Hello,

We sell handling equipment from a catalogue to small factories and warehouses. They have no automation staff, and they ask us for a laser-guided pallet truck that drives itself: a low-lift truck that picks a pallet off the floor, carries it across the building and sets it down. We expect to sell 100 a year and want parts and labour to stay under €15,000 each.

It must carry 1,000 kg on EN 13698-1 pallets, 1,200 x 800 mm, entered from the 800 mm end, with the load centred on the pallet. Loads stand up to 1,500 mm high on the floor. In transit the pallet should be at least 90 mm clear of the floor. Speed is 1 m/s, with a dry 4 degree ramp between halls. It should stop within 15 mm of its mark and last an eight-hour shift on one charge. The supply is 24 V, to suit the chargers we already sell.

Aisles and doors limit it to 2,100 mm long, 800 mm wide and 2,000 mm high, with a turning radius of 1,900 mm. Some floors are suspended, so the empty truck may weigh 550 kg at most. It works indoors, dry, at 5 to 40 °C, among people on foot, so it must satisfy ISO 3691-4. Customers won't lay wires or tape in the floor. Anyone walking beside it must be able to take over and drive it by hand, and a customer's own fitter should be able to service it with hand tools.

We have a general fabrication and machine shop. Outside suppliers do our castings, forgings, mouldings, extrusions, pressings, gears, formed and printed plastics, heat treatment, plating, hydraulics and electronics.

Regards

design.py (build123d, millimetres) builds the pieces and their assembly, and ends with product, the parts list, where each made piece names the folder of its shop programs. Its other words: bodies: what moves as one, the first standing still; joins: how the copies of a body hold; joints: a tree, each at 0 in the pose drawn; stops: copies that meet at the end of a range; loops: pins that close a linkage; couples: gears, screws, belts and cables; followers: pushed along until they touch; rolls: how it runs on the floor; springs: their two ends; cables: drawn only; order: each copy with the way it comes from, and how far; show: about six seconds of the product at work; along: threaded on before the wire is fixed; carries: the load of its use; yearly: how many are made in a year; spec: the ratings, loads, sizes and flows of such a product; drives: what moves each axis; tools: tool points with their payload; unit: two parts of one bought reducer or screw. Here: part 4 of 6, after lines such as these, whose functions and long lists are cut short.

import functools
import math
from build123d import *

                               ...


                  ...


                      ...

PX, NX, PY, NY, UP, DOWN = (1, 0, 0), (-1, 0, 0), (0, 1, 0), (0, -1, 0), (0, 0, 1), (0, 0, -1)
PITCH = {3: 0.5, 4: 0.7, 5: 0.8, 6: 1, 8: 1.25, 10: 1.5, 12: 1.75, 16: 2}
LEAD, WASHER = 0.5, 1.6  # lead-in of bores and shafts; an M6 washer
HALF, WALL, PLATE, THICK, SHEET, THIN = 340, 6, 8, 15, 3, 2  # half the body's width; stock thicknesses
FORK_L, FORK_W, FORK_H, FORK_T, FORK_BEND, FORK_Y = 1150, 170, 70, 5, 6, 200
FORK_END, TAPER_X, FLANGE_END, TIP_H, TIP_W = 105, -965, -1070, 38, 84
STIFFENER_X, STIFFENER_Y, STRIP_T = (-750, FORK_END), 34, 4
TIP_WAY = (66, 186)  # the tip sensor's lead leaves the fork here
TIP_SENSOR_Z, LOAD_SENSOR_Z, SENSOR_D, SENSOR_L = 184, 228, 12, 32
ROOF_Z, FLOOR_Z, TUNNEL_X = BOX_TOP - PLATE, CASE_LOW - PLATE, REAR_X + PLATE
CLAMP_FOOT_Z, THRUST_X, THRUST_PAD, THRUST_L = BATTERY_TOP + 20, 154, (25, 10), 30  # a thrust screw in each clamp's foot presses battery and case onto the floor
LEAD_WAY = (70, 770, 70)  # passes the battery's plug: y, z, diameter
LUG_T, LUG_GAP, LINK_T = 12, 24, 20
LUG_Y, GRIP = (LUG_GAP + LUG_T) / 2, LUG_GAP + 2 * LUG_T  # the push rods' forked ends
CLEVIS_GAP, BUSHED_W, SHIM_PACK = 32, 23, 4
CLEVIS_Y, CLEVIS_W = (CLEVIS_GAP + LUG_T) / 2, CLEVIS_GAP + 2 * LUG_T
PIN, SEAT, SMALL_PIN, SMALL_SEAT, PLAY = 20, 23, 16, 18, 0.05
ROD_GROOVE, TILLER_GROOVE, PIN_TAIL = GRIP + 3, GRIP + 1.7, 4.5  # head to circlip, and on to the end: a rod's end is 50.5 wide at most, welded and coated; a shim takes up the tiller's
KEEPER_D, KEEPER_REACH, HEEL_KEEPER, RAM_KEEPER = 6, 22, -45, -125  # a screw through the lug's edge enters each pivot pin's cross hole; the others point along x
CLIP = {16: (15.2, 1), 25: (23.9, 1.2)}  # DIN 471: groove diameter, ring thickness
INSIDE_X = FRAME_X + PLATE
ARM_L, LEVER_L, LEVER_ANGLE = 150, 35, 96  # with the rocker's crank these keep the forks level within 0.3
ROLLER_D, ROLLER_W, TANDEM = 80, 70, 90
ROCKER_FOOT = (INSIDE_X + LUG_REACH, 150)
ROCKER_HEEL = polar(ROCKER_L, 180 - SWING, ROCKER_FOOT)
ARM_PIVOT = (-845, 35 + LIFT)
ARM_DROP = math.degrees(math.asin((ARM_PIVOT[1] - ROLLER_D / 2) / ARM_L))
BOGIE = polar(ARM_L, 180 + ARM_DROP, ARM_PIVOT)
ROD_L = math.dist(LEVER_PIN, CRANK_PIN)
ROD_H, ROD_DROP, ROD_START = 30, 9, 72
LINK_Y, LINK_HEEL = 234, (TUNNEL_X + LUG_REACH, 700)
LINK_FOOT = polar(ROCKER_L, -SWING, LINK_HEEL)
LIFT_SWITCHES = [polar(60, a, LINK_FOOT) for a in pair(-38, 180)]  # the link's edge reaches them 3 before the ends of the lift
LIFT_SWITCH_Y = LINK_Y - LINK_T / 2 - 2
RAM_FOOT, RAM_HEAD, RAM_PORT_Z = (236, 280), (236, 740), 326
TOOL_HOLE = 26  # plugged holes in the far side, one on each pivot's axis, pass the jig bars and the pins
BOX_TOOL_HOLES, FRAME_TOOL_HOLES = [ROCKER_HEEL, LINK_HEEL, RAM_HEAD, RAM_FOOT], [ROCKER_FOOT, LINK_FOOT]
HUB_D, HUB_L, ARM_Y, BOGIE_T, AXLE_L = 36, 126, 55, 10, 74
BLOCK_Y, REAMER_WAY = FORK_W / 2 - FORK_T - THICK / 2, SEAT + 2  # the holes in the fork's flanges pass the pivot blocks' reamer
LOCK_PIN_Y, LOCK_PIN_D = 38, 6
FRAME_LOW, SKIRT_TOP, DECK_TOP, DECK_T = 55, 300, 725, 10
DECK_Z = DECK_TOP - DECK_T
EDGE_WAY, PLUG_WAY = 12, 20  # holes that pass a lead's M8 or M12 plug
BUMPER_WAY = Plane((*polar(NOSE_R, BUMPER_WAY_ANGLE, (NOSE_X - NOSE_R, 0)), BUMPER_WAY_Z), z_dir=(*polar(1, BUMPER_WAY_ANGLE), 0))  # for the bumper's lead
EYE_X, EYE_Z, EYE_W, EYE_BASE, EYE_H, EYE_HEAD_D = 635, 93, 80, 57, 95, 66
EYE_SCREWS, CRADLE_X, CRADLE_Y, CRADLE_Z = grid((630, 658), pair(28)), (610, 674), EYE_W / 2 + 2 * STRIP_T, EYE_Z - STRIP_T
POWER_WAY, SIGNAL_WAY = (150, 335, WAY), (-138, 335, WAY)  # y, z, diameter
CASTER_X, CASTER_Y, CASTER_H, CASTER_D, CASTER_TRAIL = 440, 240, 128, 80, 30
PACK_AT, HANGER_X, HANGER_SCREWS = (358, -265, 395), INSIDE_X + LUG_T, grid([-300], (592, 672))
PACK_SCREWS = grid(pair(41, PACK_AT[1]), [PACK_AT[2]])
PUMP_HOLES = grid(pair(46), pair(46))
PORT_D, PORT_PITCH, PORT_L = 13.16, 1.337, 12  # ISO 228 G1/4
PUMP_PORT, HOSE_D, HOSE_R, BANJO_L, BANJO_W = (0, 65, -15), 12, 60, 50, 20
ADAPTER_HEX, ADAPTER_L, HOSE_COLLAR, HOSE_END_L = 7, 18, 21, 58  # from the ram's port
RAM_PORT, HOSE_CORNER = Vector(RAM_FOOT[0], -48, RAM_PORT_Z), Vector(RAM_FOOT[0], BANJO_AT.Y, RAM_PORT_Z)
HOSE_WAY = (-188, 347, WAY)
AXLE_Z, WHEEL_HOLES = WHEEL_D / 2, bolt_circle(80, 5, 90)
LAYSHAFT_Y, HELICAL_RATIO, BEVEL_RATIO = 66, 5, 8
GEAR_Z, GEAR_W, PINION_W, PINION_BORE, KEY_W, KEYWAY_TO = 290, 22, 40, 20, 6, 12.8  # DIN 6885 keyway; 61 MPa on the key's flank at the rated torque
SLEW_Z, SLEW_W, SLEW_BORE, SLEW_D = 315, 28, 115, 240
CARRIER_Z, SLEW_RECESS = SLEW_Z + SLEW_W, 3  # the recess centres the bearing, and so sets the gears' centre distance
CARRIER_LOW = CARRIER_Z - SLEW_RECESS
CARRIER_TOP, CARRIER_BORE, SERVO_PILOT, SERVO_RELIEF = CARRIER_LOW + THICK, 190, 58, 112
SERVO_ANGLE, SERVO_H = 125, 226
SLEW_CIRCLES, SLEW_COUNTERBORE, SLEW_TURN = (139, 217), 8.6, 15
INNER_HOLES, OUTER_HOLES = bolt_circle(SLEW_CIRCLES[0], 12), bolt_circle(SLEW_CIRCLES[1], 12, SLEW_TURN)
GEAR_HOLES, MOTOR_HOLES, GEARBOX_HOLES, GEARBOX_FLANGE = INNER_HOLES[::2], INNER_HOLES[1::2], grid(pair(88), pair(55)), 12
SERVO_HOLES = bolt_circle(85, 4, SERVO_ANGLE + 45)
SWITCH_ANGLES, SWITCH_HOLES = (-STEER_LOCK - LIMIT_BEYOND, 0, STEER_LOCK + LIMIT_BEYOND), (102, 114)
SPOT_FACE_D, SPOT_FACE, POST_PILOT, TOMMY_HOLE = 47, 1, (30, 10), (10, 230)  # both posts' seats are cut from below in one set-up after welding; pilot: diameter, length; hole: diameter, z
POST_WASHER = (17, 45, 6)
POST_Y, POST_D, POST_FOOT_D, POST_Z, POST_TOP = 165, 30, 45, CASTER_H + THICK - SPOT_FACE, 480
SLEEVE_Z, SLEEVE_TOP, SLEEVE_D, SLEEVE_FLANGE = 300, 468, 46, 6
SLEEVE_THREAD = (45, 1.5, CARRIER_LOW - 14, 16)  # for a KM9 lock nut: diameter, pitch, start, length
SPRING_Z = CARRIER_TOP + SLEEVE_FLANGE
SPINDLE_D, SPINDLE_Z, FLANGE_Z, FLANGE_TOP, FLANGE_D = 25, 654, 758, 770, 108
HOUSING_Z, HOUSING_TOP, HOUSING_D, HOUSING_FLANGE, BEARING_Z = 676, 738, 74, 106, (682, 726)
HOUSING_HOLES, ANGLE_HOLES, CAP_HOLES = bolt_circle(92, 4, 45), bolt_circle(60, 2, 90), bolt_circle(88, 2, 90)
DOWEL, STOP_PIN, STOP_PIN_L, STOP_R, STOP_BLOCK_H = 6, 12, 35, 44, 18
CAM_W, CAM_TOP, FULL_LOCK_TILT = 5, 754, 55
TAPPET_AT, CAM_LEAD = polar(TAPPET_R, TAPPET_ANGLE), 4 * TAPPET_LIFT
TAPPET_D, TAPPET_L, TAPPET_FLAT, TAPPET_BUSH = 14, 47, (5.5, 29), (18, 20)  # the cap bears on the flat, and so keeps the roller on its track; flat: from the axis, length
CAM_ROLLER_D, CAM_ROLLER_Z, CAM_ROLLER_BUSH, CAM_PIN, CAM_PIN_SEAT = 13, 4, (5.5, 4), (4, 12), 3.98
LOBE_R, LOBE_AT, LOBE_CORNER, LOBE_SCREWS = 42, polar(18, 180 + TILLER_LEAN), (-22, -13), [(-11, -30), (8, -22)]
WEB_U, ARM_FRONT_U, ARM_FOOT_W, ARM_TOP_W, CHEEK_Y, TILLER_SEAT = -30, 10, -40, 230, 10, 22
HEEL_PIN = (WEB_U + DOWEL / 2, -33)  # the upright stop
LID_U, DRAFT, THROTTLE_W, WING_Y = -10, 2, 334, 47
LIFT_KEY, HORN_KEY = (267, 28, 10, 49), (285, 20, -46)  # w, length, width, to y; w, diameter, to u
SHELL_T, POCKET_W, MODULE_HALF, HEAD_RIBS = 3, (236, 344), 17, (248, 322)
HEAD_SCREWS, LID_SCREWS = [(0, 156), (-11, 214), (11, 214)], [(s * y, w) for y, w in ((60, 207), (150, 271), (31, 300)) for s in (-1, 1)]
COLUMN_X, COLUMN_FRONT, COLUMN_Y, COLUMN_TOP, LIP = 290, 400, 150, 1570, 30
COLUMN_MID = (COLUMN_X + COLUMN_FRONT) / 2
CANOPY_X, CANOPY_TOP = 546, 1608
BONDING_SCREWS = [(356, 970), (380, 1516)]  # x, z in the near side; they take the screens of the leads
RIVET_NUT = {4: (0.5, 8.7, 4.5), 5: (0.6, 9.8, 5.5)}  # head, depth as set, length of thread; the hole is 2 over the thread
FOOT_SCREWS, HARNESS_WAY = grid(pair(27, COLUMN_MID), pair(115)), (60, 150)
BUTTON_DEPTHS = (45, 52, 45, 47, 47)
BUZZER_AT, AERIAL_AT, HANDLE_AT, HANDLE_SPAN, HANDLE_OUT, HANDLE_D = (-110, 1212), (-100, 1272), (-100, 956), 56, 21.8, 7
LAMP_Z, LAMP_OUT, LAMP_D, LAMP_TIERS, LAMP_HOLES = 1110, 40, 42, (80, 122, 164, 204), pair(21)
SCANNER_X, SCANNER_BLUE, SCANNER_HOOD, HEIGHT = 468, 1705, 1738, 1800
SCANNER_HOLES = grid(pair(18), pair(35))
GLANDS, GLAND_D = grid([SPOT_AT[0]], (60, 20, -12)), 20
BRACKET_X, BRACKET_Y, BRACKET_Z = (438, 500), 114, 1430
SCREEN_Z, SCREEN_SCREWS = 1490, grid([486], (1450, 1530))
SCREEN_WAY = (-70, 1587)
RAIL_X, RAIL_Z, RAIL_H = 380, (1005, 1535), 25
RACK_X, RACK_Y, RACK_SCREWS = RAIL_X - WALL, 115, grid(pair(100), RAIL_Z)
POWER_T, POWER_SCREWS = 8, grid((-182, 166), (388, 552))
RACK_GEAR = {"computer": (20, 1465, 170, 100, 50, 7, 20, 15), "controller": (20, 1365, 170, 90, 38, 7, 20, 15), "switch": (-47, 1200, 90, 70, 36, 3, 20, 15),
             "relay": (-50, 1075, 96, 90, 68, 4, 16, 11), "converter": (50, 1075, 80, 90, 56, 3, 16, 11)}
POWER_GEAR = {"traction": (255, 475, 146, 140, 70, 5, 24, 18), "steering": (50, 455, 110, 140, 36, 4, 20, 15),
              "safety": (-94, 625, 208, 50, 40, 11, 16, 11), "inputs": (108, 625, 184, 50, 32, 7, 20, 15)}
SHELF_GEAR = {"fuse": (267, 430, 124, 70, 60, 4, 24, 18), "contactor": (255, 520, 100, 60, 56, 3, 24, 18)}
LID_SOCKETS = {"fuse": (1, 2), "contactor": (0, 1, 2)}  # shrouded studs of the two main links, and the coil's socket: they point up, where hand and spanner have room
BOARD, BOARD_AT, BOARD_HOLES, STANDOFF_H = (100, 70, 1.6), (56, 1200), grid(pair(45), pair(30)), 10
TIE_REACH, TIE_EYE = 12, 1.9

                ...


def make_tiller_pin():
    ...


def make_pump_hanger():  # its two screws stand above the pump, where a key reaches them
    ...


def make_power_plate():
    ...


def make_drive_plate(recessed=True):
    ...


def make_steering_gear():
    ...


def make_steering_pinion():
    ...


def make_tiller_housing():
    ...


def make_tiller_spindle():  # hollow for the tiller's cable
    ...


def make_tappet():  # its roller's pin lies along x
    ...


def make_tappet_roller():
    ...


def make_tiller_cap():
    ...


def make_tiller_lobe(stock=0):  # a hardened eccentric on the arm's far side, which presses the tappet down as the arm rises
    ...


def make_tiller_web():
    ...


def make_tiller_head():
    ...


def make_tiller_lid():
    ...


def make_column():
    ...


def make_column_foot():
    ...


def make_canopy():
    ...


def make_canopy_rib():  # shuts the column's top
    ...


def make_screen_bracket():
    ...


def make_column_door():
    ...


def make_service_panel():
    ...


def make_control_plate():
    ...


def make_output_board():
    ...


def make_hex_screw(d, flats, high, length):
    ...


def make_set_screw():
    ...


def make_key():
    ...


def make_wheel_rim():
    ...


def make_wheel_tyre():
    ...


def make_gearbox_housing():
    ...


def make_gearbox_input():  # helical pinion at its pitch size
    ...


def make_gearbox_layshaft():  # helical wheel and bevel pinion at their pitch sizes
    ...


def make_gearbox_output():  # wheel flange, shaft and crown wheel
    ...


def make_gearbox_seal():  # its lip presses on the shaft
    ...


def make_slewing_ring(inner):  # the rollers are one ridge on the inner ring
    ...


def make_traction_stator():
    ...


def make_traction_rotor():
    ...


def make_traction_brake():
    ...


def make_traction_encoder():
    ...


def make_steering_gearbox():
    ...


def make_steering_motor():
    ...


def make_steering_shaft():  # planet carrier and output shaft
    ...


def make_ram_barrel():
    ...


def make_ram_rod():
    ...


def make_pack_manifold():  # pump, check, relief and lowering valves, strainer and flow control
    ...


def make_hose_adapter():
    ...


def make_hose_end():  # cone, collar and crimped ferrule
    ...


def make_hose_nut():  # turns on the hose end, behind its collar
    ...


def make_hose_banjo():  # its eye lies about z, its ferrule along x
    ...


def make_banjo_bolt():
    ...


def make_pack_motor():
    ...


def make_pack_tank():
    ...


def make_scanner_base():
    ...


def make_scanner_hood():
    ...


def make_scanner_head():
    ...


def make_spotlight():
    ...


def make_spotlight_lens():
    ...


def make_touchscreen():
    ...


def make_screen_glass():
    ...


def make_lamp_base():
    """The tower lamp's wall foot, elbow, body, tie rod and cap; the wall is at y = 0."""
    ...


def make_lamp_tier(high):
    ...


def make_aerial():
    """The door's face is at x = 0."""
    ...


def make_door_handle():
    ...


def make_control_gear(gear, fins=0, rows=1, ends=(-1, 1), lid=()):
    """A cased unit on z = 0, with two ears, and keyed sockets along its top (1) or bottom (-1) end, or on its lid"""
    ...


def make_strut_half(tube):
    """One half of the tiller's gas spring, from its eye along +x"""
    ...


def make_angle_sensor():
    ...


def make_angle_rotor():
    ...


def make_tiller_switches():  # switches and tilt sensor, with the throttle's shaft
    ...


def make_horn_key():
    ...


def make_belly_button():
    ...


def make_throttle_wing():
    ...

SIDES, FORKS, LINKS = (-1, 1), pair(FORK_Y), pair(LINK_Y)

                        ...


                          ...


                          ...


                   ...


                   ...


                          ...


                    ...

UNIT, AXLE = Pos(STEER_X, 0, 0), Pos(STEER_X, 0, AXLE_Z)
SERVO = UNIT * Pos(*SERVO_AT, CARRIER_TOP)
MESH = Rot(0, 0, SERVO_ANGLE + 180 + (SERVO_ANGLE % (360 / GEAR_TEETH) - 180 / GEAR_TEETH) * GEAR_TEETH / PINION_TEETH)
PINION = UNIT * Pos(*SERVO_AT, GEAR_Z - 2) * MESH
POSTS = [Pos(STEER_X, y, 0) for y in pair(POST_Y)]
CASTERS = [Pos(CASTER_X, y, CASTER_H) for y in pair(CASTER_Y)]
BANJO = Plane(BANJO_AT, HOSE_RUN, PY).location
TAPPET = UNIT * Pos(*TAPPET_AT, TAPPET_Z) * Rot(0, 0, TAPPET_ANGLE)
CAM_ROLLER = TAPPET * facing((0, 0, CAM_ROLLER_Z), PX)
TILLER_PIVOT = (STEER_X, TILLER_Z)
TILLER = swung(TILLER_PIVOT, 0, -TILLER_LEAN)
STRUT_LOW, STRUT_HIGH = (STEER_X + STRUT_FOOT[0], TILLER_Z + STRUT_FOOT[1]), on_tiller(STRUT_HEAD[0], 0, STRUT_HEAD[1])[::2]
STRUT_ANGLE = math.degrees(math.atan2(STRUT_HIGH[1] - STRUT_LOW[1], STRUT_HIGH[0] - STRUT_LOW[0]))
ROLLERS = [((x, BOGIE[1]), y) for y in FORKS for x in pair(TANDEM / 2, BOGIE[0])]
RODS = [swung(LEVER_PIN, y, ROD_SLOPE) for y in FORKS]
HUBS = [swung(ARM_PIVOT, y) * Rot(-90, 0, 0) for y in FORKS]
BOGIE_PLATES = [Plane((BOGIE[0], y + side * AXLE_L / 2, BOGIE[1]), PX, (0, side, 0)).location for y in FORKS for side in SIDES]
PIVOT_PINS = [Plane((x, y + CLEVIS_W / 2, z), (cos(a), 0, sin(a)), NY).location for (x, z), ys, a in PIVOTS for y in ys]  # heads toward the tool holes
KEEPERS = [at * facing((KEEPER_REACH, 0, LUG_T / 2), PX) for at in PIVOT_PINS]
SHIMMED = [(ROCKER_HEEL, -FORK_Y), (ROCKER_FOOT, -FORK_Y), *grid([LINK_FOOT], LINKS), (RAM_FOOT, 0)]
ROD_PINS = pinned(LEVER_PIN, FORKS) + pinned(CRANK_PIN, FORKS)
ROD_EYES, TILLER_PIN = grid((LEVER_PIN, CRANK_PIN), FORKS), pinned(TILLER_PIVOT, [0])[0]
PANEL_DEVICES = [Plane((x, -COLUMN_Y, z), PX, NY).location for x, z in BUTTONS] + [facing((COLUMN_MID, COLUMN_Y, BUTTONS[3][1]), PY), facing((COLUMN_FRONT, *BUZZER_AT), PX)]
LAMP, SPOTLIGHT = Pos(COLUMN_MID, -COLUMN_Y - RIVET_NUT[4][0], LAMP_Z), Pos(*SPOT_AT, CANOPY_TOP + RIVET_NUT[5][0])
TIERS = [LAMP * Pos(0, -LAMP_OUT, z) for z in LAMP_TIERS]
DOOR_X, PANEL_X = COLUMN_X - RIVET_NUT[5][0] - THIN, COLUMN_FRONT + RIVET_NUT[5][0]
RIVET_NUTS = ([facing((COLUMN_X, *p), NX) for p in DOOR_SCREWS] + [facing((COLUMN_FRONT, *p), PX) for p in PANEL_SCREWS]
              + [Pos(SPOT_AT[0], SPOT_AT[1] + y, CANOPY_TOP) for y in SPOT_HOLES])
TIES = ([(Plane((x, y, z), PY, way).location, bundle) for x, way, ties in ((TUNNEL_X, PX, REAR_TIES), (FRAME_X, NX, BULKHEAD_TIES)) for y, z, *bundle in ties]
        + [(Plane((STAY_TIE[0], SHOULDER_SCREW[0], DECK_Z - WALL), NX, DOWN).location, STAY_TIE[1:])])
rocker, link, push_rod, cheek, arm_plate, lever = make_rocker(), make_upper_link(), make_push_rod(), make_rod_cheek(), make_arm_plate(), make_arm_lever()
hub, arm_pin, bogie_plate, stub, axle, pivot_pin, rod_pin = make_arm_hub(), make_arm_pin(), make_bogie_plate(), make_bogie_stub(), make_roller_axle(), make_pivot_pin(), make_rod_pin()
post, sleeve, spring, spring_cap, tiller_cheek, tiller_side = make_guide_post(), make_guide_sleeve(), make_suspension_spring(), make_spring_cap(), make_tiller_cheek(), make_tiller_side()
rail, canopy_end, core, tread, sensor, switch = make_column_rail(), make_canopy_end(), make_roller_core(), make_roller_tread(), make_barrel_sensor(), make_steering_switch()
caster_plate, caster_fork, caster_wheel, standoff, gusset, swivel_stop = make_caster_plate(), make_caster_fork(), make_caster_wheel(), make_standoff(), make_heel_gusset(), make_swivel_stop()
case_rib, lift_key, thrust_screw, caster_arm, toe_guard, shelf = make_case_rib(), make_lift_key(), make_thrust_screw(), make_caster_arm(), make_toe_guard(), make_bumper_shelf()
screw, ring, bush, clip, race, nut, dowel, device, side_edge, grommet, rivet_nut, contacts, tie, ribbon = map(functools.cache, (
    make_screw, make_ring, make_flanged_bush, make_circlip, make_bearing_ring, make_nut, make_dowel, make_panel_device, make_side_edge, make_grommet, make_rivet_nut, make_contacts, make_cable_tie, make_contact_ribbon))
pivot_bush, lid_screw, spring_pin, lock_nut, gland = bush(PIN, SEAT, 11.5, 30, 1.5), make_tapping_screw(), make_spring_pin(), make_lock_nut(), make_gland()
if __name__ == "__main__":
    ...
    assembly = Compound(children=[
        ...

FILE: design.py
        *[at * pivot_bush for y in FORKS for at in bushed(ROCKER_HEEL, [y]) + bushed(ROCKER_FOOT, [y])],  # Pivot bush
        *[at * pivot_bush for y in LINKS for at in bushed(LINK_HEEL, [y]) + bushed(LINK_FOOT, [y])],  # Pivot bush
        *[across(ARM_PIVOT, y + s * (BLOCK_Y - THICK / 2), -s) * pivot_bush for y in FORKS for s in SIDES],  # Pivot bush
        *[across(BOGIE, y + s * (ARM_Y - LUG_T / 2), -s) * pivot_bush for y in FORKS for s in SIDES],  # Pivot bush
        *[across(p, y - LINK_T / 2) * ring(SMALL_PIN, SMALL_SEAT, LINK_T) for p, y in ROD_EYES],  # Rod bush
        *[at * ring(16.1, 22, 1.5) for p, y in ROD_EYES for at in bushed(p, [y])],  # Rod shim
        TILLER_PIN * Pos(0, 0, GRIP) * ring(16.1, 22, 1.5),  # Rod shim-9
        *[across(p, y + s * (CLEVIS_GAP / 2 - SHIM_PACK + BUSHED_W / 2) / 2, s) * ring(20.1, 28, SHIM_PACK) for p, y in SHIMMED for s in SIDES],  # Pivot shim
        *[at * pivot_pin for at in PIVOT_PINS],  # Pivot pin
        *[at * screw("button", KEEPER_D, 20) for at in KEEPERS],  # Keeper screw
        *[across(p, HALF) * grommet(TOOL_HOLE, WALL, 0) for p in BOX_TOOL_HOLES + FRAME_TOOL_HOLES],  # Hole plug
        *[at * rod_pin for at in ROD_PINS],  # Rod pin
        *[at * Pos(0, 0, groove + 0.05) * clip(SMALL_PIN) for at, groove in [*grid(ROD_PINS, [ROD_GROOVE]), (TILLER_PIN, TILLER_GROOVE)]],  # Rod circlip
        *[at * Pos(ROD_L / 2, 0, -ROD_DROP) * push_rod for at in RODS],  # Push rod
        *[at * Pos(x, y, 0) * Rot(0, 0, a) * cheek for at in RODS for x, a in ((0, 0), (ROD_L, 180)) for y in pair(LUG_Y)],  # Rod cheek
        *[at * hub for at in HUBS],  # Arm hub
        *[at * arm_pin for at in HUBS],  # Arm pin
        *[at * facing((0, 15, LOCK_PIN_Y), PY) * spring_pin for at in HUBS],  # Spring pin
        *[swung(ARM_PIVOT, y, 180 + ARM_DROP - LEVER_ANGLE) * lever for y in FORKS],  # Arm lever
        *[swung(ARM_PIVOT, y + s * ARM_Y, 180 + ARM_DROP) * arm_plate for y in FORKS for s in SIDES],  # Arm plate
        *[at * bogie_plate for at in BOGIE_PLATES],  # Bogie plate
        *[at * stub for at in BOGIE_PLATES],  # Bogie stub
        *[at * Pos(x, 0, BOGIE_T) * screw("sunk", 8, 20) for at in BOGIE_PLATES for x in pair(TANDEM / 2)],  # Axle screw
        *[across(p, y) * axle for p, y in ROLLERS],  # Roller axle
        *[across(p, y) * core for p, y in ROLLERS],  # Roller core
        *[across(p, y) * tread for p, y in ROLLERS],  # Roller tread
        *[across(p, y + s * ROLLER_W / 2, -s) * race(20, 47, 14, 28.6, True) for p, y in ROLLERS for s in SIDES],  # Roller bearing inner
        *[across(p, y + s * ROLLER_W / 2, -s) * race(20, 47, 14, 28.6, False) for p, y in ROLLERS for s in SIDES],  # Roller bearing outer
        *[across(p, y + s * ROLLER_W / 2, s) * ring(20.1, 28, 2) for p, y in ROLLERS for s in SIDES],  # Roller shim
        swung(RAM_FOOT, 0) * make_ram_barrel(),  # Ram barrel-1
        swung(RAM_HEAD, 0, 180) * make_ram_rod(),  # Ram rod-1
        Pos(*PACK_AT) * make_pack_manifold(),  # Pump manifold-1
        Pos(*PACK_AT) * make_pack_motor(),  # Pump motor-1
        Pos(*PACK_AT) * make_pack_tank(),  # Oil tank-1
        facing(RAM_PORT, NY) * make_hose_adapter(),  # Hose adapter-1
        facing(RAM_PORT, NY) * make_hose_end(),  # Hose end-1
        facing(RAM_PORT, NY) * make_hose_nut(),  # Hose nut-1
        BANJO * make_hose_banjo(),  # Hose banjo-1
        BANJO * Pos(0, 0, BANJO_W / 2) * make_banjo_bolt(),  # Banjo bolt-1
        *[Pos(*PACK_AT) * facing((x, y, s * 43), (0, 0, s)) * screw("cap", 6, 20) for s in SIDES for x, y in PUMP_HOLES],  # Flange screw
        Pos(INSIDE_X, 0, 0) * make_pump_hanger(),  # Pump hanger-1
        *[facing((INSIDE_X, y, z), NX) * screw("sunk", 10, 30) for y, z in PACK_SCREWS],  # Pump screw
        *[facing((HANGER_X, y, z), PX) * screw("cap", 8, 20) for y, z in HANGER_SCREWS],  # Hanger screw
        *[across(p, LIFT_SWITCH_Y) * sensor for p in LIFT_SWITCHES],  # Lift switch
        *[across(p, LINK_Y - CLEVIS_W / 2, -1) * nut(SENSOR_D, 18, 6) for p in LIFT_SWITCHES],  # Sensor nut

        *[at * post for at in POSTS],  # Guide post
        *[at * facing((0, 0, CASTER_H + SPOT_FACE), DOWN) * ring(*POST_WASHER) for at in POSTS],  # Post washer
        *[at * facing((0, 0, CASTER_H + SPOT_FACE - POST_WASHER[2]), DOWN) * screw("cap", 16, 40) for at in POSTS],  # Post screw
        *[at * sleeve for at in POSTS],  # Guide sleeve
        *[at * facing((0, 0, CARRIER_LOW), DOWN) * lock_nut for at in POSTS],  # Sleeve nut
        *[at * Pos(0, 0, z) * ring(POST_D, 34, 20) for at in POSTS for z in (SLEEVE_Z + 1, SLEEVE_TOP - 21)],  # Guide bush
        *[at * Pos(0, 0, SPRING_Z) * spring for at in POSTS],  # Suspension spring
        *[at * Pos(0, 0, POST_TOP) * spring_cap for at in POSTS],  # Spring cap
        *[at * Pos(0, 0, POST_TOP + 10) * make_hex_screw(12, 18, 7.5, 70) for at in POSTS],  # Cap screw
        UNIT * Pos(0, 0, CARRIER_LOW) * make_drive_plate(),  # Drive plate-1
        UNIT * Pos(0, 0, CARRIER_Z) * Rot(180, 0, SLEW_TURN) * make_slewing_ring(False),  # Slewing bearing outer-1
        UNIT * Pos(0, 0, SLEW_Z) * make_slewing_ring(True),  # Slewing bearing inner-1
        *[UNIT * facing((x, y, SLEW_Z + SLEW_COUNTERBORE), DOWN) * screw("cap", 8, 30) for x, y in OUTER_HOLES],  # Bearing screw

        *[UNIT * Pos(x, y, CARRIER_Z + 12) * screw("cap", 8, 25) for x, y in MOTOR_HOLES],  # Motor screw
        *[UNIT * facing((x, y, GEAR_Z), DOWN) * screw("sunk", 8, 35) for x, y in GEAR_HOLES],  # Gear screw
        *[UNIT * facing((x, y, GEAR_Z - GEARBOX_FLANGE), DOWN) * screw("cap", 10, 25) for x, y in GEARBOX_HOLES],  # Gearbox screw
        UNIT * Pos(0, 0, GEAR_Z) * make_steering_gear(),  # Steering gear-1
        UNIT * make_gearbox_housing(),  # Gearbox housing-1
        UNIT * make_gearbox_input(),  # Gearbox input-1
        UNIT * Pos(0, LAYSHAFT_Y, 0) * make_gearbox_layshaft(),  # Gearbox layshaft-1
        AXLE * make_gearbox_output(),  # Gearbox output-1
        *[AXLE * facing((0, y, 0), PY) * ring(35.05, 62, 15) for y in (38, 94)],  # Gearbox bearing
        AXLE * facing((0, 33, 0), PY) * make_gearbox_seal(),  # Gearbox seal-1
        AXLE * make_wheel_rim(),  # Wheel rim-1
        AXLE * make_wheel_tyre(),  # Wheel tyre-1
        *[AXLE * facing((x, 8, z), NY) * screw("cap", 10, 22) for x, z in WHEEL_HOLES],  # Wheel screw
        UNIT * make_traction_stator(),  # Traction stator-1
        UNIT * make_traction_rotor(),  # Traction rotor-1
        UNIT * make_traction_brake(),  # Traction brake-1
        UNIT * make_traction_encoder(),  # Traction encoder-1
        SERVO * make_steering_gearbox(),  # Steering gearbox-1
        SERVO * Rot(0, 0, SERVO_ANGLE + 45) * make_steering_motor(),  # Steering motor-1
        SERVO * MESH * make_steering_shaft(),  # Steering shaft-1
        PINION * make_steering_pinion(),  # Steering pinion-1
        PINION * make_key(),  # Pinion key-1
        PINION * Pos(0, 0, -2) * ring(6.4, 28, 2),  # Pinion washer-1
        PINION * facing((0, 0, -2), DOWN) * screw("cap", 6, 16),  # Pinion screw-1
        *[SERVO * Pos(x, y, 8) * screw("cap", 6, 20) for x, y in SERVO_HOLES],  # Flange screw
        *[UNIT * Rot(0, 0, a) * Pos(0, 0, CARRIER_TOP) * switch for a in SWITCH_ANGLES],  # Steering switch
        *[UNIT * Pos(*polar(r, a), CARRIER_TOP + 12) * screw("cap", 4, 20) for a in SWITCH_ANGLES for r in SWITCH_HOLES],  # Sensor screw

        UNIT * make_tiller_housing(),  # Tiller housing-1
        *[UNIT * Pos(x, y, DECK_TOP) * screw("sunk", 6, 20) for x, y in HOUSING_HOLES],  # Housing screw
        *[UNIT * Pos(0, 0, z) * race(25, 47, 12, 32, True) for z in BEARING_Z],  # Tiller bearing inner
        *[UNIT * Pos(0, 0, z) * race(25, 47, 12, 32, False) for z in BEARING_Z],  # Tiller bearing outer
        UNIT * make_tiller_spindle(),  # Tiller spindle-1
        UNIT * Pos(0, 0, BEARING_Z[0] - 1.25) * clip(SPINDLE_D),  # Spindle circlip-1
        UNIT * Pos(-STOP_R, 0, FLANGE_TOP - STOP_PIN_L) * dowel(STOP_PIN, STOP_PIN_L),  # Stop pin-1
        UNIT * Pos(*TAPPET_AT, CAM_TOP + 1) * ring(TAPPET_D, *TAPPET_BUSH),  # Tappet bush-1
        TAPPET * make_tappet(),  # Tappet-1
        CAM_ROLLER * make_tappet_roller(),  # Tappet roller-1
        CAM_ROLLER * Pos(0, 0, -CAM_ROLLER_BUSH[1] / 2) * ring(CAM_PIN[0] + PLAY, *CAM_ROLLER_BUSH),  # Tappet roller bush-1
        CAM_ROLLER * Pos(0, 0, -CAM_PIN[1] / 2) * dowel(*CAM_PIN),  # Tappet pin-1
        UNIT * make_angle_sensor(),  # Angle sensor-1
        UNIT * make_angle_rotor(),  # Angle sensor rotor-1
        UNIT * facing((SPINDLE_D / 2 + 8, 0, SPINDLE_Z + 4), PX) * make_set_screw(),  # Set screw-1
        *[UNIT * facing((x, y, HOUSING_Z - 14), DOWN) * screw("cap", 3, 20) for x, y in ANGLE_HOLES],  # Angle sensor screw
        *[swung(TILLER_PIVOT, y) * tiller_cheek for y in pair(CHEEK_Y)],  # Tiller cheek
        *[across(TILLER_PIVOT, s * (CHEEK_Y + LUG_T / 2), s) * bush(SMALL_PIN, TILLER_SEAT, 16, 28, 3) for s in SIDES],  # Tiller bush
        UNIT * make_tiller_cap(),  # Tiller cap-1
        *[UNIT * Pos(x, y, FLANGE_TOP + 4) * screw("button", 4, 12) for x, y in CAP_HOLES],  # Trim screw
        TILLER_PIN * make_tiller_pin(),  # Tiller pin-1
        TILLER * make_tiller_web(),  # Tiller web-1
        *[TILLER * Pos(0, y, 0) * tiller_side for y in pair((GRIP - STRIP_T) / 2)],  # Tiller side
        TILLER * Pos(0, GRIP / 2, 0) * make_tiller_lobe(),  # Tiller lobe-1
        *[TILLER * across(p, GRIP / 2 + LUG_T) * screw("cap", 5, 16) for p in LOBE_SCREWS],  # Lobe screw
        TILLER * across(HEEL_PIN, -25) * dowel(DOWEL, 50),  # Heel pin-1
        swung(STRUT_LOW, 0, STRUT_ANGLE) * make_strut_half(False),  # Gas spring rod-1
        swung(STRUT_HIGH, 0, STRUT_ANGLE + 180) * make_strut_half(True),  # Gas spring tube-1
        across(STRUT_LOW, -16) * dowel(DOWEL, 32),  # Strut dowel-1
        across(STRUT_HIGH, -25) * dowel(DOWEL, 50),  # Strut pin-1
        *[across(STRUT_HIGH, s * 3.5, s) * ring(6.4, 12, 16) for s in SIDES],  # Strut spacer
        TILLER * make_tiller_head(),  # Tiller head-1
        TILLER * make_tiller_lid(),  # Tiller lid-1
        *[TILLER * facing((WEB_U - 4, y, w), NX) * ring(6.4, 12, WASHER) for y, w in HEAD_SCREWS],  # Head washer
        *[TILLER * facing((WEB_U - 4 - WASHER, y, w), NX) * screw("button", 6, 12) for y, w in HEAD_SCREWS],  # Head screw
        *[TILLER * facing((LID_U + 4, y, w), PX) * lid_screw for y, w in LID_SCREWS],  # Lid screw
        TILLER * make_tiller_switches(),  # Tiller switches-1
        TILLER * make_belly_button(),  # Belly button-1
        *[TILLER * Pos(LID_U, 0, 0) * Rot(0, 0, a) * lift_key for a in (180, 0)],  # Lift key
        TILLER * facing((LID_U - MODULE_HALF, 0, HORN_KEY[0]), NX) * make_horn_key(),  # Horn key-1
        *[TILLER * Pos(LID_U, s * WING_Y, THROTTLE_W) * Rot(0, 0, 90 - 90 * s) * make_throttle_wing() for s in SIDES],  # Throttle wing

        Location() * make_column(),  # Column-1
        Pos(0, 0, DECK_TOP) * make_column_foot(),  # Column foot-1
        *[facing((x, y, DECK_Z), DOWN) * screw("cap", 10, 22) for x, y in FOOT_SCREWS],  # Column screw
        *[Pos(RAIL_X, 0, z) * rail for z in RAIL_Z],  # Column rail
        *[facing((x, -COLUMN_Y, z), NY) * screw("button", 4, 12) for x, z in BONDING_SCREWS],  # Bonding screw
        *[facing((x, SHEET - COLUMN_Y, z), PY) * nut(4, 7, 3.2) for x, z in BONDING_SCREWS],  # Bonding nut
        Location() * make_canopy(),  # Canopy-1
        *[Pos(x, 0, 0) * canopy_end for x in (COLUMN_X, CANOPY_X - SHEET)],  # Canopy end
        Pos(COLUMN_FRONT - WALL, 0, 0) * make_canopy_rib(),  # Canopy rib-1
        Pos(DOOR_X, 0, 0) * make_column_door(),  # Column door-1
        Pos(PANEL_X, 0, 0) * make_service_panel(),  # Service panel-1
        *[at * rivet_nut(5) for at in RIVET_NUTS],  # Rivet nut
        *[at * Pos(0, 0, RIVET_NUT[5][0] + THIN) * screw("button", 5, 12) for at in RIVET_NUTS],  # Panel screw
        *[on_rack(y, z) * screw("button", 5, 12) for y, z in RACK_SCREWS],  # Panel screw
        Pos(DOOR_X, *HANDLE_AT) * make_door_handle(),  # Door handle-1
        *[facing((DOOR_X + THIN, HANDLE_AT[0], z), PX) * screw("button", 4, 8) for z in pair(HANDLE_SPAN / 2, HANDLE_AT[1])],  # Small screw
        Pos(DOOR_X, *AERIAL_AT) * make_aerial(),  # Aerial-1
        facing((DOOR_X + THIN, *AERIAL_AT), PX) * nut(8, 13, 4),  # Aerial nut-1
        PANEL_DEVICES[0] * device("key"),  # Key switch-1
        PANEL_DEVICES[1] * device("button"),  # Start button-1
        PANEL_DEVICES[2] * device("selector"),  # Mode switch-1
        *[at * device("stop") for at in PANEL_DEVICES[3:5]],  # Stop button
        PANEL_DEVICES[5] * device("buzzer"),  # Buzzer-1
        *[at * Pos(0, 0, -SHEET - 6) * nut(22, 27, 6) for at in PANEL_DEVICES],  # Panel nut
        PANEL_DEVICES[0] * contacts(BUTTON_DEPTHS[0]),  # Key contacts-1
        PANEL_DEVICES[1] * contacts(BUTTON_DEPTHS[1]),  # Start contacts-1
        PANEL_DEVICES[2] * contacts(BUTTON_DEPTHS[2]),  # Mode contacts-1
        *[at * contacts(BUTTON_DEPTHS[3]) for at in PANEL_DEVICES[3:5]],  # Stop contacts
        LAMP * make_lamp_base(),  # Lamp base-1
        TIERS[0] * make_lamp_tier(LAMP_TIERS[1] - LAMP_TIERS[0]),  # Green lamp-1
        TIERS[1] * make_lamp_tier(LAMP_TIERS[2] - LAMP_TIERS[1]),  # Amber lamp-1
        TIERS[2] * make_lamp_tier(LAMP_TIERS[3] - LAMP_TIERS[2]),  # Red lamp-1
        *[facing((COLUMN_MID + x, -COLUMN_Y, LAMP_Z), NY) * rivet_nut(4) for x in LAMP_HOLES],  # Small rivet nut
        *[LAMP * facing((x, -7, 0), NY) * screw("button", 4, 16) for x in LAMP_HOLES],  # Lamp screw
        Pos(SCANNER_X, 0, CANOPY_TOP) * make_scanner_base(),  # Scanner base-1
        Pos(SCANNER_X, 0, SCANNER_BLUE) * make_scanner_hood(),  # Scanner hood-1
        Pos(SCANNER_X, 0, SCANNER_HOOD) * make_scanner_head(),  # Scanner head-1
        *[facing((SCANNER_X + x, y, CANOPY_TOP - 2 * SHEET), DOWN) * screw("button", 6, 16) for x, y in SCANNER_HOLES],  # Scanner screw
        SPOTLIGHT * make_spotlight(),  # Spotlight-1
        SPOTLIGHT * facing((-22, 0, 52), NX) * make_spotlight_lens(),  # Spotlight lens-1
        *[Pos(*p, CANOPY_TOP) * gland for p in GLANDS],  # Cable gland
        *[facing((*p, CANOPY_TOP - SHEET), DOWN) * nut(GLAND_D, 24, 3) for p in GLANDS],  # Gland nut
        *[facing((INSIDE_X, y, z), PX) * grommet(d, PLATE, d - 5) for y, z, d in (HOSE_WAY, POWER_WAY, SIGNAL_WAY)],  # Wall grommet
        facing((TUNNEL_X, *LEAD_WAY[:2]), PX) * grommet(LEAD_WAY[2], PLATE, LEAD_WAY[2] - 5),  # Battery grommet-1
        BUMPER_WAY.location * grommet(EDGE_WAY, WALL, 7),  # Lead grommet-1
        *[facing((FORK_END + WALL, y, TIP_WAY[1]), PX) * grommet(EDGE_WAY, WALL, 7) for y in pair(FORK_Y - TIP_WAY[0])],  # Lead grommet
        facing((COLUMN_FRONT, *SCREEN_WAY), PX) * grommet(PLUG_WAY, WALL, 7),  # Plug grommet-1
        *[at * tie(*bundle) for at, bundle in TIES[0:4:2]],  # Battery lead tie
        *[at * tie(*bundle) for at, bundle in TIES[1:4:2]],  # Sensor lead tie
        TIES[4][0] * tie(*TIES[4][1]),  # Motor lead tie-1
        *[at * Pos(0, 0, TIE_EYE) * screw("button", 5, 8) for at, _ in TIES],  # Tie screw
        Location() * make_screen_bracket(),  # Screen bracket-1
        Location() * make_touchscreen(),  # Touchscreen-1
        Pos(BRACKET_X[1] + 34, 0, SCREEN_Z) * make_screen_glass(),  # Screen glass-1
        *[facing((x, s * BRACKET_Y, z), (0, s, 0)) * screw("button", 5, 12) for s in SIDES for x, z in SCREEN_SCREWS],  # Panel screw

        Pos(RACK_X, 0, 0) * make_control_plate(),  # Control plate-1
        on_rack(*RACK_GEAR["computer"][:2]) * make_control_gear(RACK_GEAR["computer"], 12, ends=[1]),  # Navigation computer-1
        on_rack(*RACK_GEAR["controller"][:2]) * make_control_gear(RACK_GEAR["controller"], 10, ends=[-1]),  # Vehicle controller-1
        on_rack(*RACK_GEAR["switch"][:2]) * make_control_gear(RACK_GEAR["switch"], ends=[1]),  # Network unit-1
        on_rack(*RACK_GEAR["relay"][:2]) * make_control_gear(RACK_GEAR["relay"]),  # Safety relay-1
        on_rack(*RACK_GEAR["converter"][:2]) * make_control_gear(RACK_GEAR["converter"], 5),  # Converter-1
        *[on_rack(*p) * Pos(0, 0, 4) * screw("button", 4, 10) for gear in RACK_GEAR.values() for p in ears(gear)],  # Ear screw
        on_rack(*BOARD_AT) * Pos(0, 0, STANDOFF_H) * make_output_board(),  # Output board-1
        *[on_rack(*BOARD_AT) * Pos(*p) * standoff for p in BOARD_HOLES],  # Standoff
        *[on_rack(*BOARD_AT) * Pos(*p, STANDOFF_H + BOARD[2]) * screw("button", 3, 6) for p in BOARD_HOLES],  # Board screw
        Pos(INSIDE_X, 0, 0) * make_power_plate(),  # Power plate-1
        *[on_power_plate(*p) * screw("button", 6, 16) for p in POWER_SCREWS],  # Plate screw
        on_power_plate(*POWER_GEAR["traction"][:2]) * make_control_gear(POWER_GEAR["traction"], 8),  # Traction controller-1
        on_power_plate(*POWER_GEAR["steering"][:2]) * make_control_gear(POWER_GEAR["steering"], 7),  # Steering drive-1
        on_power_plate(*POWER_GEAR["safety"][:2]) * make_control_gear(POWER_GEAR["safety"]),  # Safety controller-1
        on_power_plate(*POWER_GEAR["inputs"][:2]) * make_control_gear(POWER_GEAR["inputs"]),  # Input module-1
        *[on_power_plate(*p) * Pos(0, 0, 4) * screw("button", 4, 10) for gear in POWER_GEAR.values() for p in ears(gear)],  # Ear screw
        on_shelf(*SHELF_GEAR["fuse"][:2]) * make_control_gear(SHELF_GEAR["fuse"], rows=2, ends=[-1], lid=LID_SOCKETS["fuse"]),  # Fuse box-1
        on_shelf(*SHELF_GEAR["contactor"][:2]) * make_control_gear(SHELF_GEAR["contactor"], ends=[], lid=LID_SOCKETS["contactor"]),  # Main contactor-1
        *[on_shelf(*p) * Pos(0, 0, 4) * screw("button", 4, 10) for gear in SHELF_GEAR.values() for p in ears(gear)],  # Ear screw
    ])


# ---------------------------------------------------------------- the product
def each(name, first, last=None): return [f"{name}-{k}" for k in range(first, (last or first) + 1)]
def some(name, *numbers): return [f"{name}-{k}" for k in numbers]
def one(*names): return [f"{name}-1" for name in names]
def joined(how, to, copies): return [[copy, to, how] for copy in copies]
def spot(p, y=0): return [p[0], y, p[1]]
def on_caster(n, x, z): return list((CASTERS[n - 1] * Pos(x, 0, z)).position)
def put(copies, way=UP, travel=60): return {"put": [copies] if isinstance(copies, str) else copies, "from": way, "travel": travel}
def led(copies, *moves): return {"put": [copies] if isinstance(copies, str) else copies, "path": moves}
def keeper(k, travel): return put(f"Keeper screw-{k}", tuple(KEEPERS[k - 1].z_axis.direction), travel)
def group(name, *steps): return {"group": name, "steps": list(steps)}
def hinge(name, on, moves, at, axis=PY, **more): return {"name": name, "type": "hinge", "on": on, "moves": moves, "at": at, "axis": axis, **more}
def slide(name, on, moves, at, axis, span, **more): return {"name": name, "type": "slide", "on": on, "moves": moves, "at": at, "axis": axis, "range": span, **more}
def made(material, finish, *names): return {name: {"folder": name.lower().replace(" ", "_"), "material": material, "finish": finish} for name in names}


def thread(d, at, way, length, male=False, pitch=None):
    return {"male": male, "d": d, "pitch": pitch or PITCH[d], "from": list(at), "to": [a + w * length for a, w in zip(at, way)]}


def unit(bought, *parts):
    """The pieces of one bought unit: (name, material, finish, grams, threads ...)."""
    return {name: {"bought": bought, "material": material, "finish": finish, "grams": grams, **({"threads": threads} if threads else {})} for name, material, finish, grams, *threads in parts}


def lowered(by, scanned):
    level = math.degrees(math.asin((ARM_PIVOT[1] - by - BOGIE[1]) / ARM_L)) - ARM_DROP
    return {"move": {"lift": -by, "near bogie": level, "far bogie": level, "scanner": scanned}, "seconds": 0.3, "steady": True}


S235, S355, ALLOY = "mild steel S235", "structural steel S355", "alloy steel 42CrMo4"
ORANGE, LIGHT_ORANGE, BLACK, PLASTIC, ZINC, BRIGHT = "#d8381a paint", "#e8501a paint", "black paint", "black plastic", "zinc steel", "ground steel"
PANEL_THREAD, BARREL_THREAD = thread(22, (0, 0, 0), DOWN, 14, True, 1.5), thread(SENSOR_D, (0, 0, 0), DOWN, SENSOR_L, True, 1)
PIECES = {
    **made(S235, ORANGE, "Skirt", "Deck pad", "Fuse shelf", "Bumper shelf", "Bumper apron", "Edge stop", "Scanner cradle", "Scanner guard", "Cover tab", "Cover stay", "Deck",
           "Fork nose", "Front wall", "Box floor", "Box roof", "Box back", "Pallet stop"),
    **made(S355, ORANGE, "Bulkhead", "Bulkhead rib", "Side deck", "Swivel stop", "Fork", "Fork stiffener", "Rear wall", "Near box side", "Far box side",
           "Pivot lug", "Link lug", "Ram foot lug", "Ram head lug", "Pivot block", "Heel plate", "Heel gusset"),
    **made(S235, LIGHT_ORANGE, "Battery case", "Case wall", "Case rib", "Battery lid", "Column", "Column foot", "Column rail", "Canopy", "Canopy end", "Canopy rib", "Column door", "Screen bracket"),
    **made(S235, "#86767a paint", "Service panel"),
    **made(S355, BLACK, "Rocker", "Torque tube", "Upper link", "Push rod", "Rod cheek", "Arm hub", "Arm lever", "Arm plate", "Drive plate", "Tiller spindle", "Tiller cheek", "Tiller web", "Tiller side", "Toe guard"),
    **made(S235, ZINC, "Battery clamp", "Pump hanger"),
    **made(S355, ZINC, "Bogie plate", "Bogie stub", "Guide sleeve", "Spring cap"),
    **made(ALLOY, "blackened steel", "Pivot pin", "Rod pin", "Arm pin", "Roller axle", "Guide post", "Steering gear", "Steering pinion", "Tiller housing", "Tiller lobe", "Tappet", "Tappet roller"),
    **made(ALLOY, ZINC, "Tiller pin"),
    **made("spring steel", "blackened steel", "Suspension spring"),
    **made("ABS", "#1b1c1b plastic", "Cover"),
    **made("PA12", PLASTIC, "Tiller cap", "Tiller head", "Tiller lid"),
    **made("aluminium 6061-T6", "aluminium", "Power plate", "Control plate"),
    **made("FR4", "green plastic", "Output board"),
    **{name: {"bought": size} for name, size in {  # every screw in metal has a locking patch, DIN 267-28
        "Deck screw": "ISO10642 M10x25", "Pump screw": "ISO10642 M10x30", "Gear screw": "ISO10642 M8x35", "Axle screw": "ISO10642 M8x20", "Housing screw": "ISO10642 M6x20",
        "Clamp screw": "ISO7380 M6x16", "Post screw": "ISO4762 M16x40", "Cap screw": "ISO4017 M12x70", "Gearbox screw": "ISO4762 M10x25", "Wheel screw": "ISO4762 M10x22",
        "Column screw": "ISO4762 M10x22", "Bearing screw": "ISO4762 M8x30", "Motor screw": "ISO4762 M8x25", "Hanger screw": "ISO4762 M8x20", "Flange screw": "ISO4762 M6x20",
        "Pinion screw": "ISO4762 M6x16", "Sensor screw": "ISO4762 M4x20", "Angle sensor screw": "ISO4762 M3x20", "Caster screw": "ISO7380 M8x16", "Plate screw": "ISO7380 M6x16",
        "Scanner screw": "ISO7380 M6x16", "Head screw": "ISO7380 M6x12", "Panel screw": "ISO7380 M5x12", "Tie screw": "ISO7380 M5x8", "Lamp screw": "ISO7380 M4x16",
        "Trim screw": "ISO7380 M4x12", "Ear screw": "ISO7380 M4x10", "Board screw": "ISO7380 M3x6", "Set screw": "ISO4026 M3x8", "Lid screw": "TAPPING 3.5x13",
        "Keeper screw": "ISO7380 M6x20", "Bonding nut": "ISO4032 M4", "Head washer": "ISO7089 M6", "Aerial nut": "ISO4035 M8", "Sensor nut": "ISO4035 M12x1", "Strut dowel": "ISO2338 6x32",
        "Thrust nut": "ISO4035 M8", "Toe guard screw": "ISO7380 M6x16", "Cradle screw": "ISO7380 M5x12",
        "Roller bearing inner": "BEARING 6204", "Roller bearing outer": "BEARING 6204", "Tiller bearing inner": "BEARING 6005", "Tiller bearing outer": "BEARING 6005"}.items()},
    "Cover screw": {"bought": "ISO7380 M6x12", "finish": "blackened steel"},
    "Lobe screw": {"bought": "ISO4762 M5x16", "finish": "blackened steel"},
    "Bonding screw": {"bought": "ISO7380 M4x12", "finish": ZINC},
    "Small screw": {"bought": "ISO7380 M4x8", "finish": "blackened steel"},
    **unit("flanged composite bush 20 x 23 x 11.5, flange 30", ("Pivot bush", "mild steel strip with sintered bronze and PTFE lining", "tin-plated steel", 12)),
    **unit("wrapped composite bush 16 x 18 x 20", ("Rod bush", "mild steel strip with sintered bronze and PTFE lining", "tin-plated steel", 8)),
    **unit("wrapped composite bush 30 x 34 x 20", ("Guide bush", "mild steel strip with sintered bronze and PTFE lining", "tin-plated steel", 30)),
    **unit("flanged sintered bush 16 x 22 x 16, flange 28 x 3", ("Tiller bush", "sintered bronze", "bronze", 23)),
    **{name: {"bought": f"shaft circlip DIN 471 {d} x {CLIP[d][1]}", "material": "spring steel", "finish": "blackened steel", "grams": grams, "flexible": True}
       for name, d, grams in (("Rod circlip", SMALL_PIN, 0.8), ("Spindle circlip", SPINDLE_D, 1.9))},
    **unit("roll pin ISO 8752, 6 x 30", ("Spring pin", "spring steel", "blackened steel", 4)),
    **unit("half-length taper-grooved pin ISO 8745, 6 x 50", ("Strut pin", "steel", ZINC, 11)),
    **unit("full-length taper-grooved pin ISO 8744, 6 x 50", ("Heel pin", "steel", ZINC, 11)),
    **unit("half-length taper-grooved pin ISO 8745, 12 x 35", ("Stop pin", "steel", ZINC, 31)),
    **unit("bearing lock nut KM9, M45 x 1.5, DIN 981", ("Sleeve nut", "steel", BRIGHT, 120, thread(SLEEVE_THREAD[0], (0, 0, 0), UP, 10, pitch=SLEEVE_THREAD[1]))),  # set with thread lock
    **unit("hardened dowel pin 4 m6 x 12, steel, ISO 8734", ("Tappet pin", "hardened steel", BRIGHT, 1.2)),
    **unit("wrapped composite bush 4 x 5.5 x 4", ("Tappet roller bush", "mild steel strip with sintered bronze and PTFE lining", "tin-plated steel", 0.3)),
    **unit("sintered bush 14 x 18 x 20, oil-soaked", ("Tappet bush", "sintered bronze", "bronze", 14)),
    **{name: {"bought": f"blind rivet nut M{d}, reduced head, sheet 0.5-3, steel", "material": "steel", "finish": ZINC, "grams": grams, "set": True,
              "threads": [thread(d, (0, 0, -RIVET_NUT[d][1]), UP, RIVET_NUT[d][2])]} for name, d, grams in (("Rivet nut", 5, 1.6), ("Small rivet nut", 4, 1.1))},
    **unit("nylon cable tie 4.8 x 200 with an M5 screw eye, 220 N", *[(f"{leads} lead tie", "PA66", "white plastic", 1.5) for leads in ("Battery", "Sensor", "Motor")]),
    **unit("round spacer M6 x 16, bore 6.4, outside 12, nylon", ("Strut spacer", "PA66", PLASTIC, 1.5)),
    **unit("shim ring 20 x 28 x 2, steel, DIN 988", ("Roller shim", "steel", BRIGHT, 5)),
    **unit("pack of shim rings 20 x 28 x 4, steel, DIN 988, made up to leave 0.5 to 1 of end play", ("Pivot shim", "steel", BRIGHT, 9)),
    **unit("shim ring 16 x 22 x 1.5, steel, DIN 988", ("Rod shim", "steel", BRIGHT, 2)),
    **unit("large or penny washer ISO7093 M6, 18 x 1.6, zinc steel", ("Cover washer", "steel", "blackened steel", 3)),
    **unit("heavy washer DIN 6340, 17 x 45 x 6", ("Post washer", "hardened steel", "blackened steel", 64)),
    **unit("shaft end washer 6.4 x 28 x 2", ("Pinion washer", "steel", ZINC, 9)),
    **unit("parallel key DIN 6885 A 6 x 6 x 36", ("Pinion key", "steel C45", BRIGHT, 10)),
    **unit("panel nut M22 x 1.5", ("Panel nut", "PA6", "grey plastic", 2, thread(22, (0, 0, 0), UP, 6, pitch=1.5))),
    **unit("brass board spacer M3 x 10 with a 6 mm stud", ("Standoff", "brass", "brass", 2, thread(3, (0, 0, 0), DOWN, 6, True), thread(3, (0, 0, STANDOFF_H), DOWN, 6))),
    **unit("cable gland M20 x 1.5 with its lock nut, brass, bore 16, slit insert for a 6 mm cable", ("Cable gland", "brass", "chrome", 30, thread(GLAND_D, (0, 0, 0), DOWN, 7, True, 1.5)),
           ("Gland nut", "brass", "chrome", 4, thread(GLAND_D, (0, 0, 0), UP, 3, pitch=1.5))),
    **unit("rubber grommet 65 for a 70 hole in 8 mm", ("Battery grommet", "rubber EPDM", "black rubber", 10)),
    **unit("rubber grommet 35 for a 40 hole in 8 mm", ("Wall grommet", "rubber EPDM", "black rubber", 6)),
    **unit("slit rubber grommet 7 for a 12 hole in 6 mm", ("Lead grommet", "rubber EPDM", "black rubber", 1.4)),
    **unit("slit rubber grommet 7 for a 20 hole in 6 mm", ("Plug grommet", "rubber EPDM", "black rubber", 4)),
    **unit("blind rubber grommet for a 26 hole in 6 mm", ("Hole plug", "rubber EPDM", "black rubber", 7)),
    **unit("polyurethane load roller 80 x 70, seats 47 x 14, 500 kg", ("Roller core", "steel", ZINC, 730), ("Roller tread", "polyurethane", "#3a3226 plastic", 180)),
    **unit("spring-loaded stabiliser swivel castor, top plate 100 x 85, 80 x 40 polyurethane, 300 kg, preload 750 N, 56 N/mm, travel 7", ("Caster plate", "steel", ZINC, 450), ("Caster fork", "steel", ZINC, 680),
           ("Caster arm", "steel", ZINC, 230), ("Caster spring", "spring steel", "blue paint", 50), ("Caster wheel", "polyurethane", "#c98a1c plastic", 480)),
    **unit("polyurethane drive wheel 230 x 70, five holes on 80, 1000 kg", ("Wheel rim", "cast iron", "dark grey paint", 4300), ("Wheel tyre", "polyurethane", "#c98a1c plastic", 1100)),
    **unit("helical-bevel wheel gearbox 40:1, 500 N m, oil filled",
           ("Gearbox housing", "cast iron", "dark grey paint", 13500), ("Gearbox input", "steel", BRIGHT, 370),
           ("Gearbox layshaft", "steel", BRIGHT, 1600), ("Gearbox output", "steel", BRIGHT, 2500, *[thread(10, (x, 20, z), PY, 12) for x, z in WHEEL_HOLES]),
           ("Gearbox bearing", "bearing steel", BRIGHT, 200), ("Gearbox seal", "rubber NBR", "black rubber", 20)),
    **unit("permanent-magnet traction motor 24 V 1500 W 3320 rpm, with 5 N m spring brake and encoder", ("Traction stator", "steel", BLACK, 7200), ("Traction rotor", "steel", BRIGHT, 3800),
           ("Traction brake", "steel", ZINC, 1700), ("Traction encoder", "aluminium", PLASTIC, 130)),
    **unit("servo motor 24 V 400 W with 1.3 N m spring brake, absolute encoder and planetary gearbox 40:1, shaft 20", ("Steering gearbox", "steel", "aluminium", 2000), ("Steering motor", "steel", BLACK, 1900),
           ("Steering shaft", "steel", BRIGHT, 380, thread(6, (0, 0, GEAR_Z - 1.5 - CARRIER_TOP), UP, 17))),
    **unit("bolted crossed roller bearing 115 x 240 x 28, static 135 kN", ("Slewing bearing outer", "bearing steel", BRIGHT, 3970),
           ("Slewing bearing inner", "bearing steel", BRIGHT, 2830, *[thread(8, (x, y, SLEW_W), DOWN, SLEW_W) for x, y in INNER_HOLES])),
    **unit("single-acting hydraulic cylinder 40/25 x 120, eye ends for 20 mm pins, 180 bar", ("Ram rod", "steel, hard chromed", "chrome", 1400),
           ("Ram barrel", "steel", BLACK, 2500, thread(PORT_D, (0, RAM_PORT.Y, RAM_PORT_Z - RAM_FOOT[1]), PY, PORT_L + 2, pitch=PORT_PITCH))),
    **unit("adapter G1/4 with captive seal to G1/4 with 60 degree cone, 210 bar",
           ("Hose adapter", "steel", ZINC, 38, thread(PORT_D, (0, 0, 0), DOWN, PORT_L, True, PORT_PITCH), thread(PORT_D, (0, 0, ADAPTER_HEX), UP, ADAPTER_L - ADAPTER_HEX, True, PORT_PITCH))),
    **unit("crimp fitting DN6, straight, 60 degree cone with G1/4 swivel nut, 210 bar", ("Hose end", "steel", ZINC, 55),
           ("Hose nut", "steel", ZINC, 22, thread(PORT_D, (0, 0, ADAPTER_HEX + 2), UP, HOSE_COLLAR - ADAPTER_HEX - 2, pitch=PORT_PITCH))),
    **unit("crimp fitting DN6, banjo G1/4 with captive seals, 210 bar", ("Hose banjo", "steel", ZINC, 90)),
    **unit("banjo bolt G1/4, hexagon 19", ("Banjo bolt", "steel", ZINC, 45, thread(PORT_D, (0, 0, 2 - BANJO_W), DOWN, PORT_L + 2, True, PORT_PITCH))),
    **unit("hydraulic power unit 24 V 800 W, 2.3 l/min, relief 130 bar, with start contactor, lowering valve with manual override and 1.3 l tank", ("Pump motor", "steel", BLACK, 5600), ("Oil tank", "HDPE", "white plastic", 1300),
           ("Pump manifold", "aluminium", "aluminium", 3200, *[thread(10, (HANGER_X - PACK_AT[0], y - PACK_AT[1], z - PACK_AT[2]), PX, 22) for y, z in PACK_SCREWS],
            *[thread(6, (x, y, s * 35), (0, 0, -s), 15) for (x, y), s in grid(PUMP_HOLES, SIDES)], thread(PORT_D, PUMP_PORT, NY, PORT_L + 2, pitch=PORT_PITCH))),
    **unit("gas spring with eyes 6/15, stroke 40, length 145, 200 N", ("Gas spring tube", "steel", BLACK, 45), ("Gas spring rod", "steel", "chrome", 23)),
    **unit("continuous hinge 660 x 40 x 1.5, steel, one leaf with four holes", ("Hinge fixed leaf", S235, BLACK, 240), ("Hinge moving leaf", S235, BLACK, 170)),
    **unit("bow handle 56, M4", ("Door handle", "steel", BLACK, 25, *[thread(4, (0, 0, z), NX, 9) for z in pair(HANDLE_SPAN / 2)])),
    **unit("LiFePO4 traction battery 24 V 180 Ah, sealed IP54 steel pack insulated from its cells, with protection board, thermistors, 250 A fuse, isolator and keyed, polarised, touch-proof 175 A plug",
           ("Battery", "steel", "#2c4a78 paint", 58000)),
    **unit("thrust screw M8 x 30 with hexagon socket and rubber-faced swivel pad 25", ("Thrust screw", "steel", ZINC, 32, thread(8, (0, 0, THRUST_PAD[1]), UP, THRUST_L, True))),
    **unit("self-adhesive safety bumper 46 x 40, two-wire contact with 8.2 k end resistor", ("Bumper edge", "rubber EPDM", "black rubber", 750)),
    **unit("self-adhesive safety edge 22 x 10 x 306, two-wire contact, wired through", ("Frame contact strip", "rubber EPDM", "black rubber", 55)),
    **unit("self-adhesive safety edge 22 x 10 x 256, two-wire contact, wired through or ended by an 8.2 k plug", ("Box contact strip", "rubber EPDM", "black rubber", 45)),
    **unit("self-adhesive miniature safety edge 10 x 3 x 654, two-wire contact, wired through or ended by an 8.2 k plug", ("Side contact ribbon", "rubber EPDM", "black rubber", 24)),
    **unit("self-adhesive miniature safety edge 10 x 3 x 654, two-wire contact with 8.2 k end resistor", ("Deck contact ribbon", "rubber EPDM", "black rubber", 24)),
    **unit("self-adhesive miniature safety edge 10 x 3 x 300, two-wire contact with 8.2 k end resistor", ("Roof contact ribbon", "rubber EPDM", "black rubber", 11)),
    **unit("photoelectric sensor M12 x 1, 24 V 0.5 W", ("Photo sensor", "brass", "chrome", 20, BARREL_THREAD)),
    **unit("inductive sensor M12 x 1, range 4 mm, 24 V 0.3 W", ("Lift switch", "brass", "chrome", 20, BARREL_THREAD)),
    **unit("hollow-shaft absolute angle sensor, bore 25, 24 V 1 W", ("Angle sensor", "aluminium", PLASTIC, 70), ("Angle sensor rotor", "aluminium", "aluminium", 40, thread(3, (SPINDLE_D / 2, 0, SPINDLE_Z + 4), PX, 7.4))),
    **unit("CAN tiller switch module 24 V 1 W: hold-to-run throttle, lift and horn keys, hard-wired two-channel tilt sensor and belly button", ("Tiller switches", "PA6", PLASTIC, 190),
           ("Belly button", "PA6", "#6e2430 plastic", 70), ("Throttle wing", "PA6", "#d8b83c plastic", 25), ("Lift key", "PA6", "#8a7430 plastic", 6), ("Horn key", "PA6", "grey plastic", 5)),
    **unit("inductive block sensor, range 5 mm, 24 V 0.3 W", ("Steering switch", "PBT", "yellow plastic", 15)),

    **unit("safety laser scanner 24 V 6 W, IEC 61496 type 3, PL d, two OSSD outputs, switched fields, 80 x 80 x 95, lead with plug",
           ("Obstacle scanner", "aluminium", PLASTIC, 800, *[thread(5, (x - EYE_X, y, 0), UP, 10) for x, y in EYE_SCREWS])),
    **unit("navigation laser scanner with its motor, 24 V 30 W, 360 degrees, 8 Hz", ("Scanner hood", "aluminium", PLASTIC, 450), ("Scanner head", "PC", PLASTIC, 200),
           ("Scanner base", "aluminium", "#2468c4 paint", 1750, *[thread(6, (x, y, 0), UP, 13) for x, y in SCANNER_HOLES])),
    **unit("LED warning spotlight 24 V 6 W with its bracket", ("Spotlight", "aluminium", BLACK, 450), ("Spotlight lens", "PC", "#c4c4d4 plastic", 60)),
    **unit("touchscreen 8 inch, 24 V 10 W", ("Screen glass", "glass", "#b4bccc plastic", 100),
           ("Touchscreen", "aluminium", PLASTIC, 1100, *[thread(5, (x, s * (BRACKET_Y - SHEET), z), (0, -s, 0), 10) for (x, z), s in grid(SCREEN_SCREWS, SIDES)])),
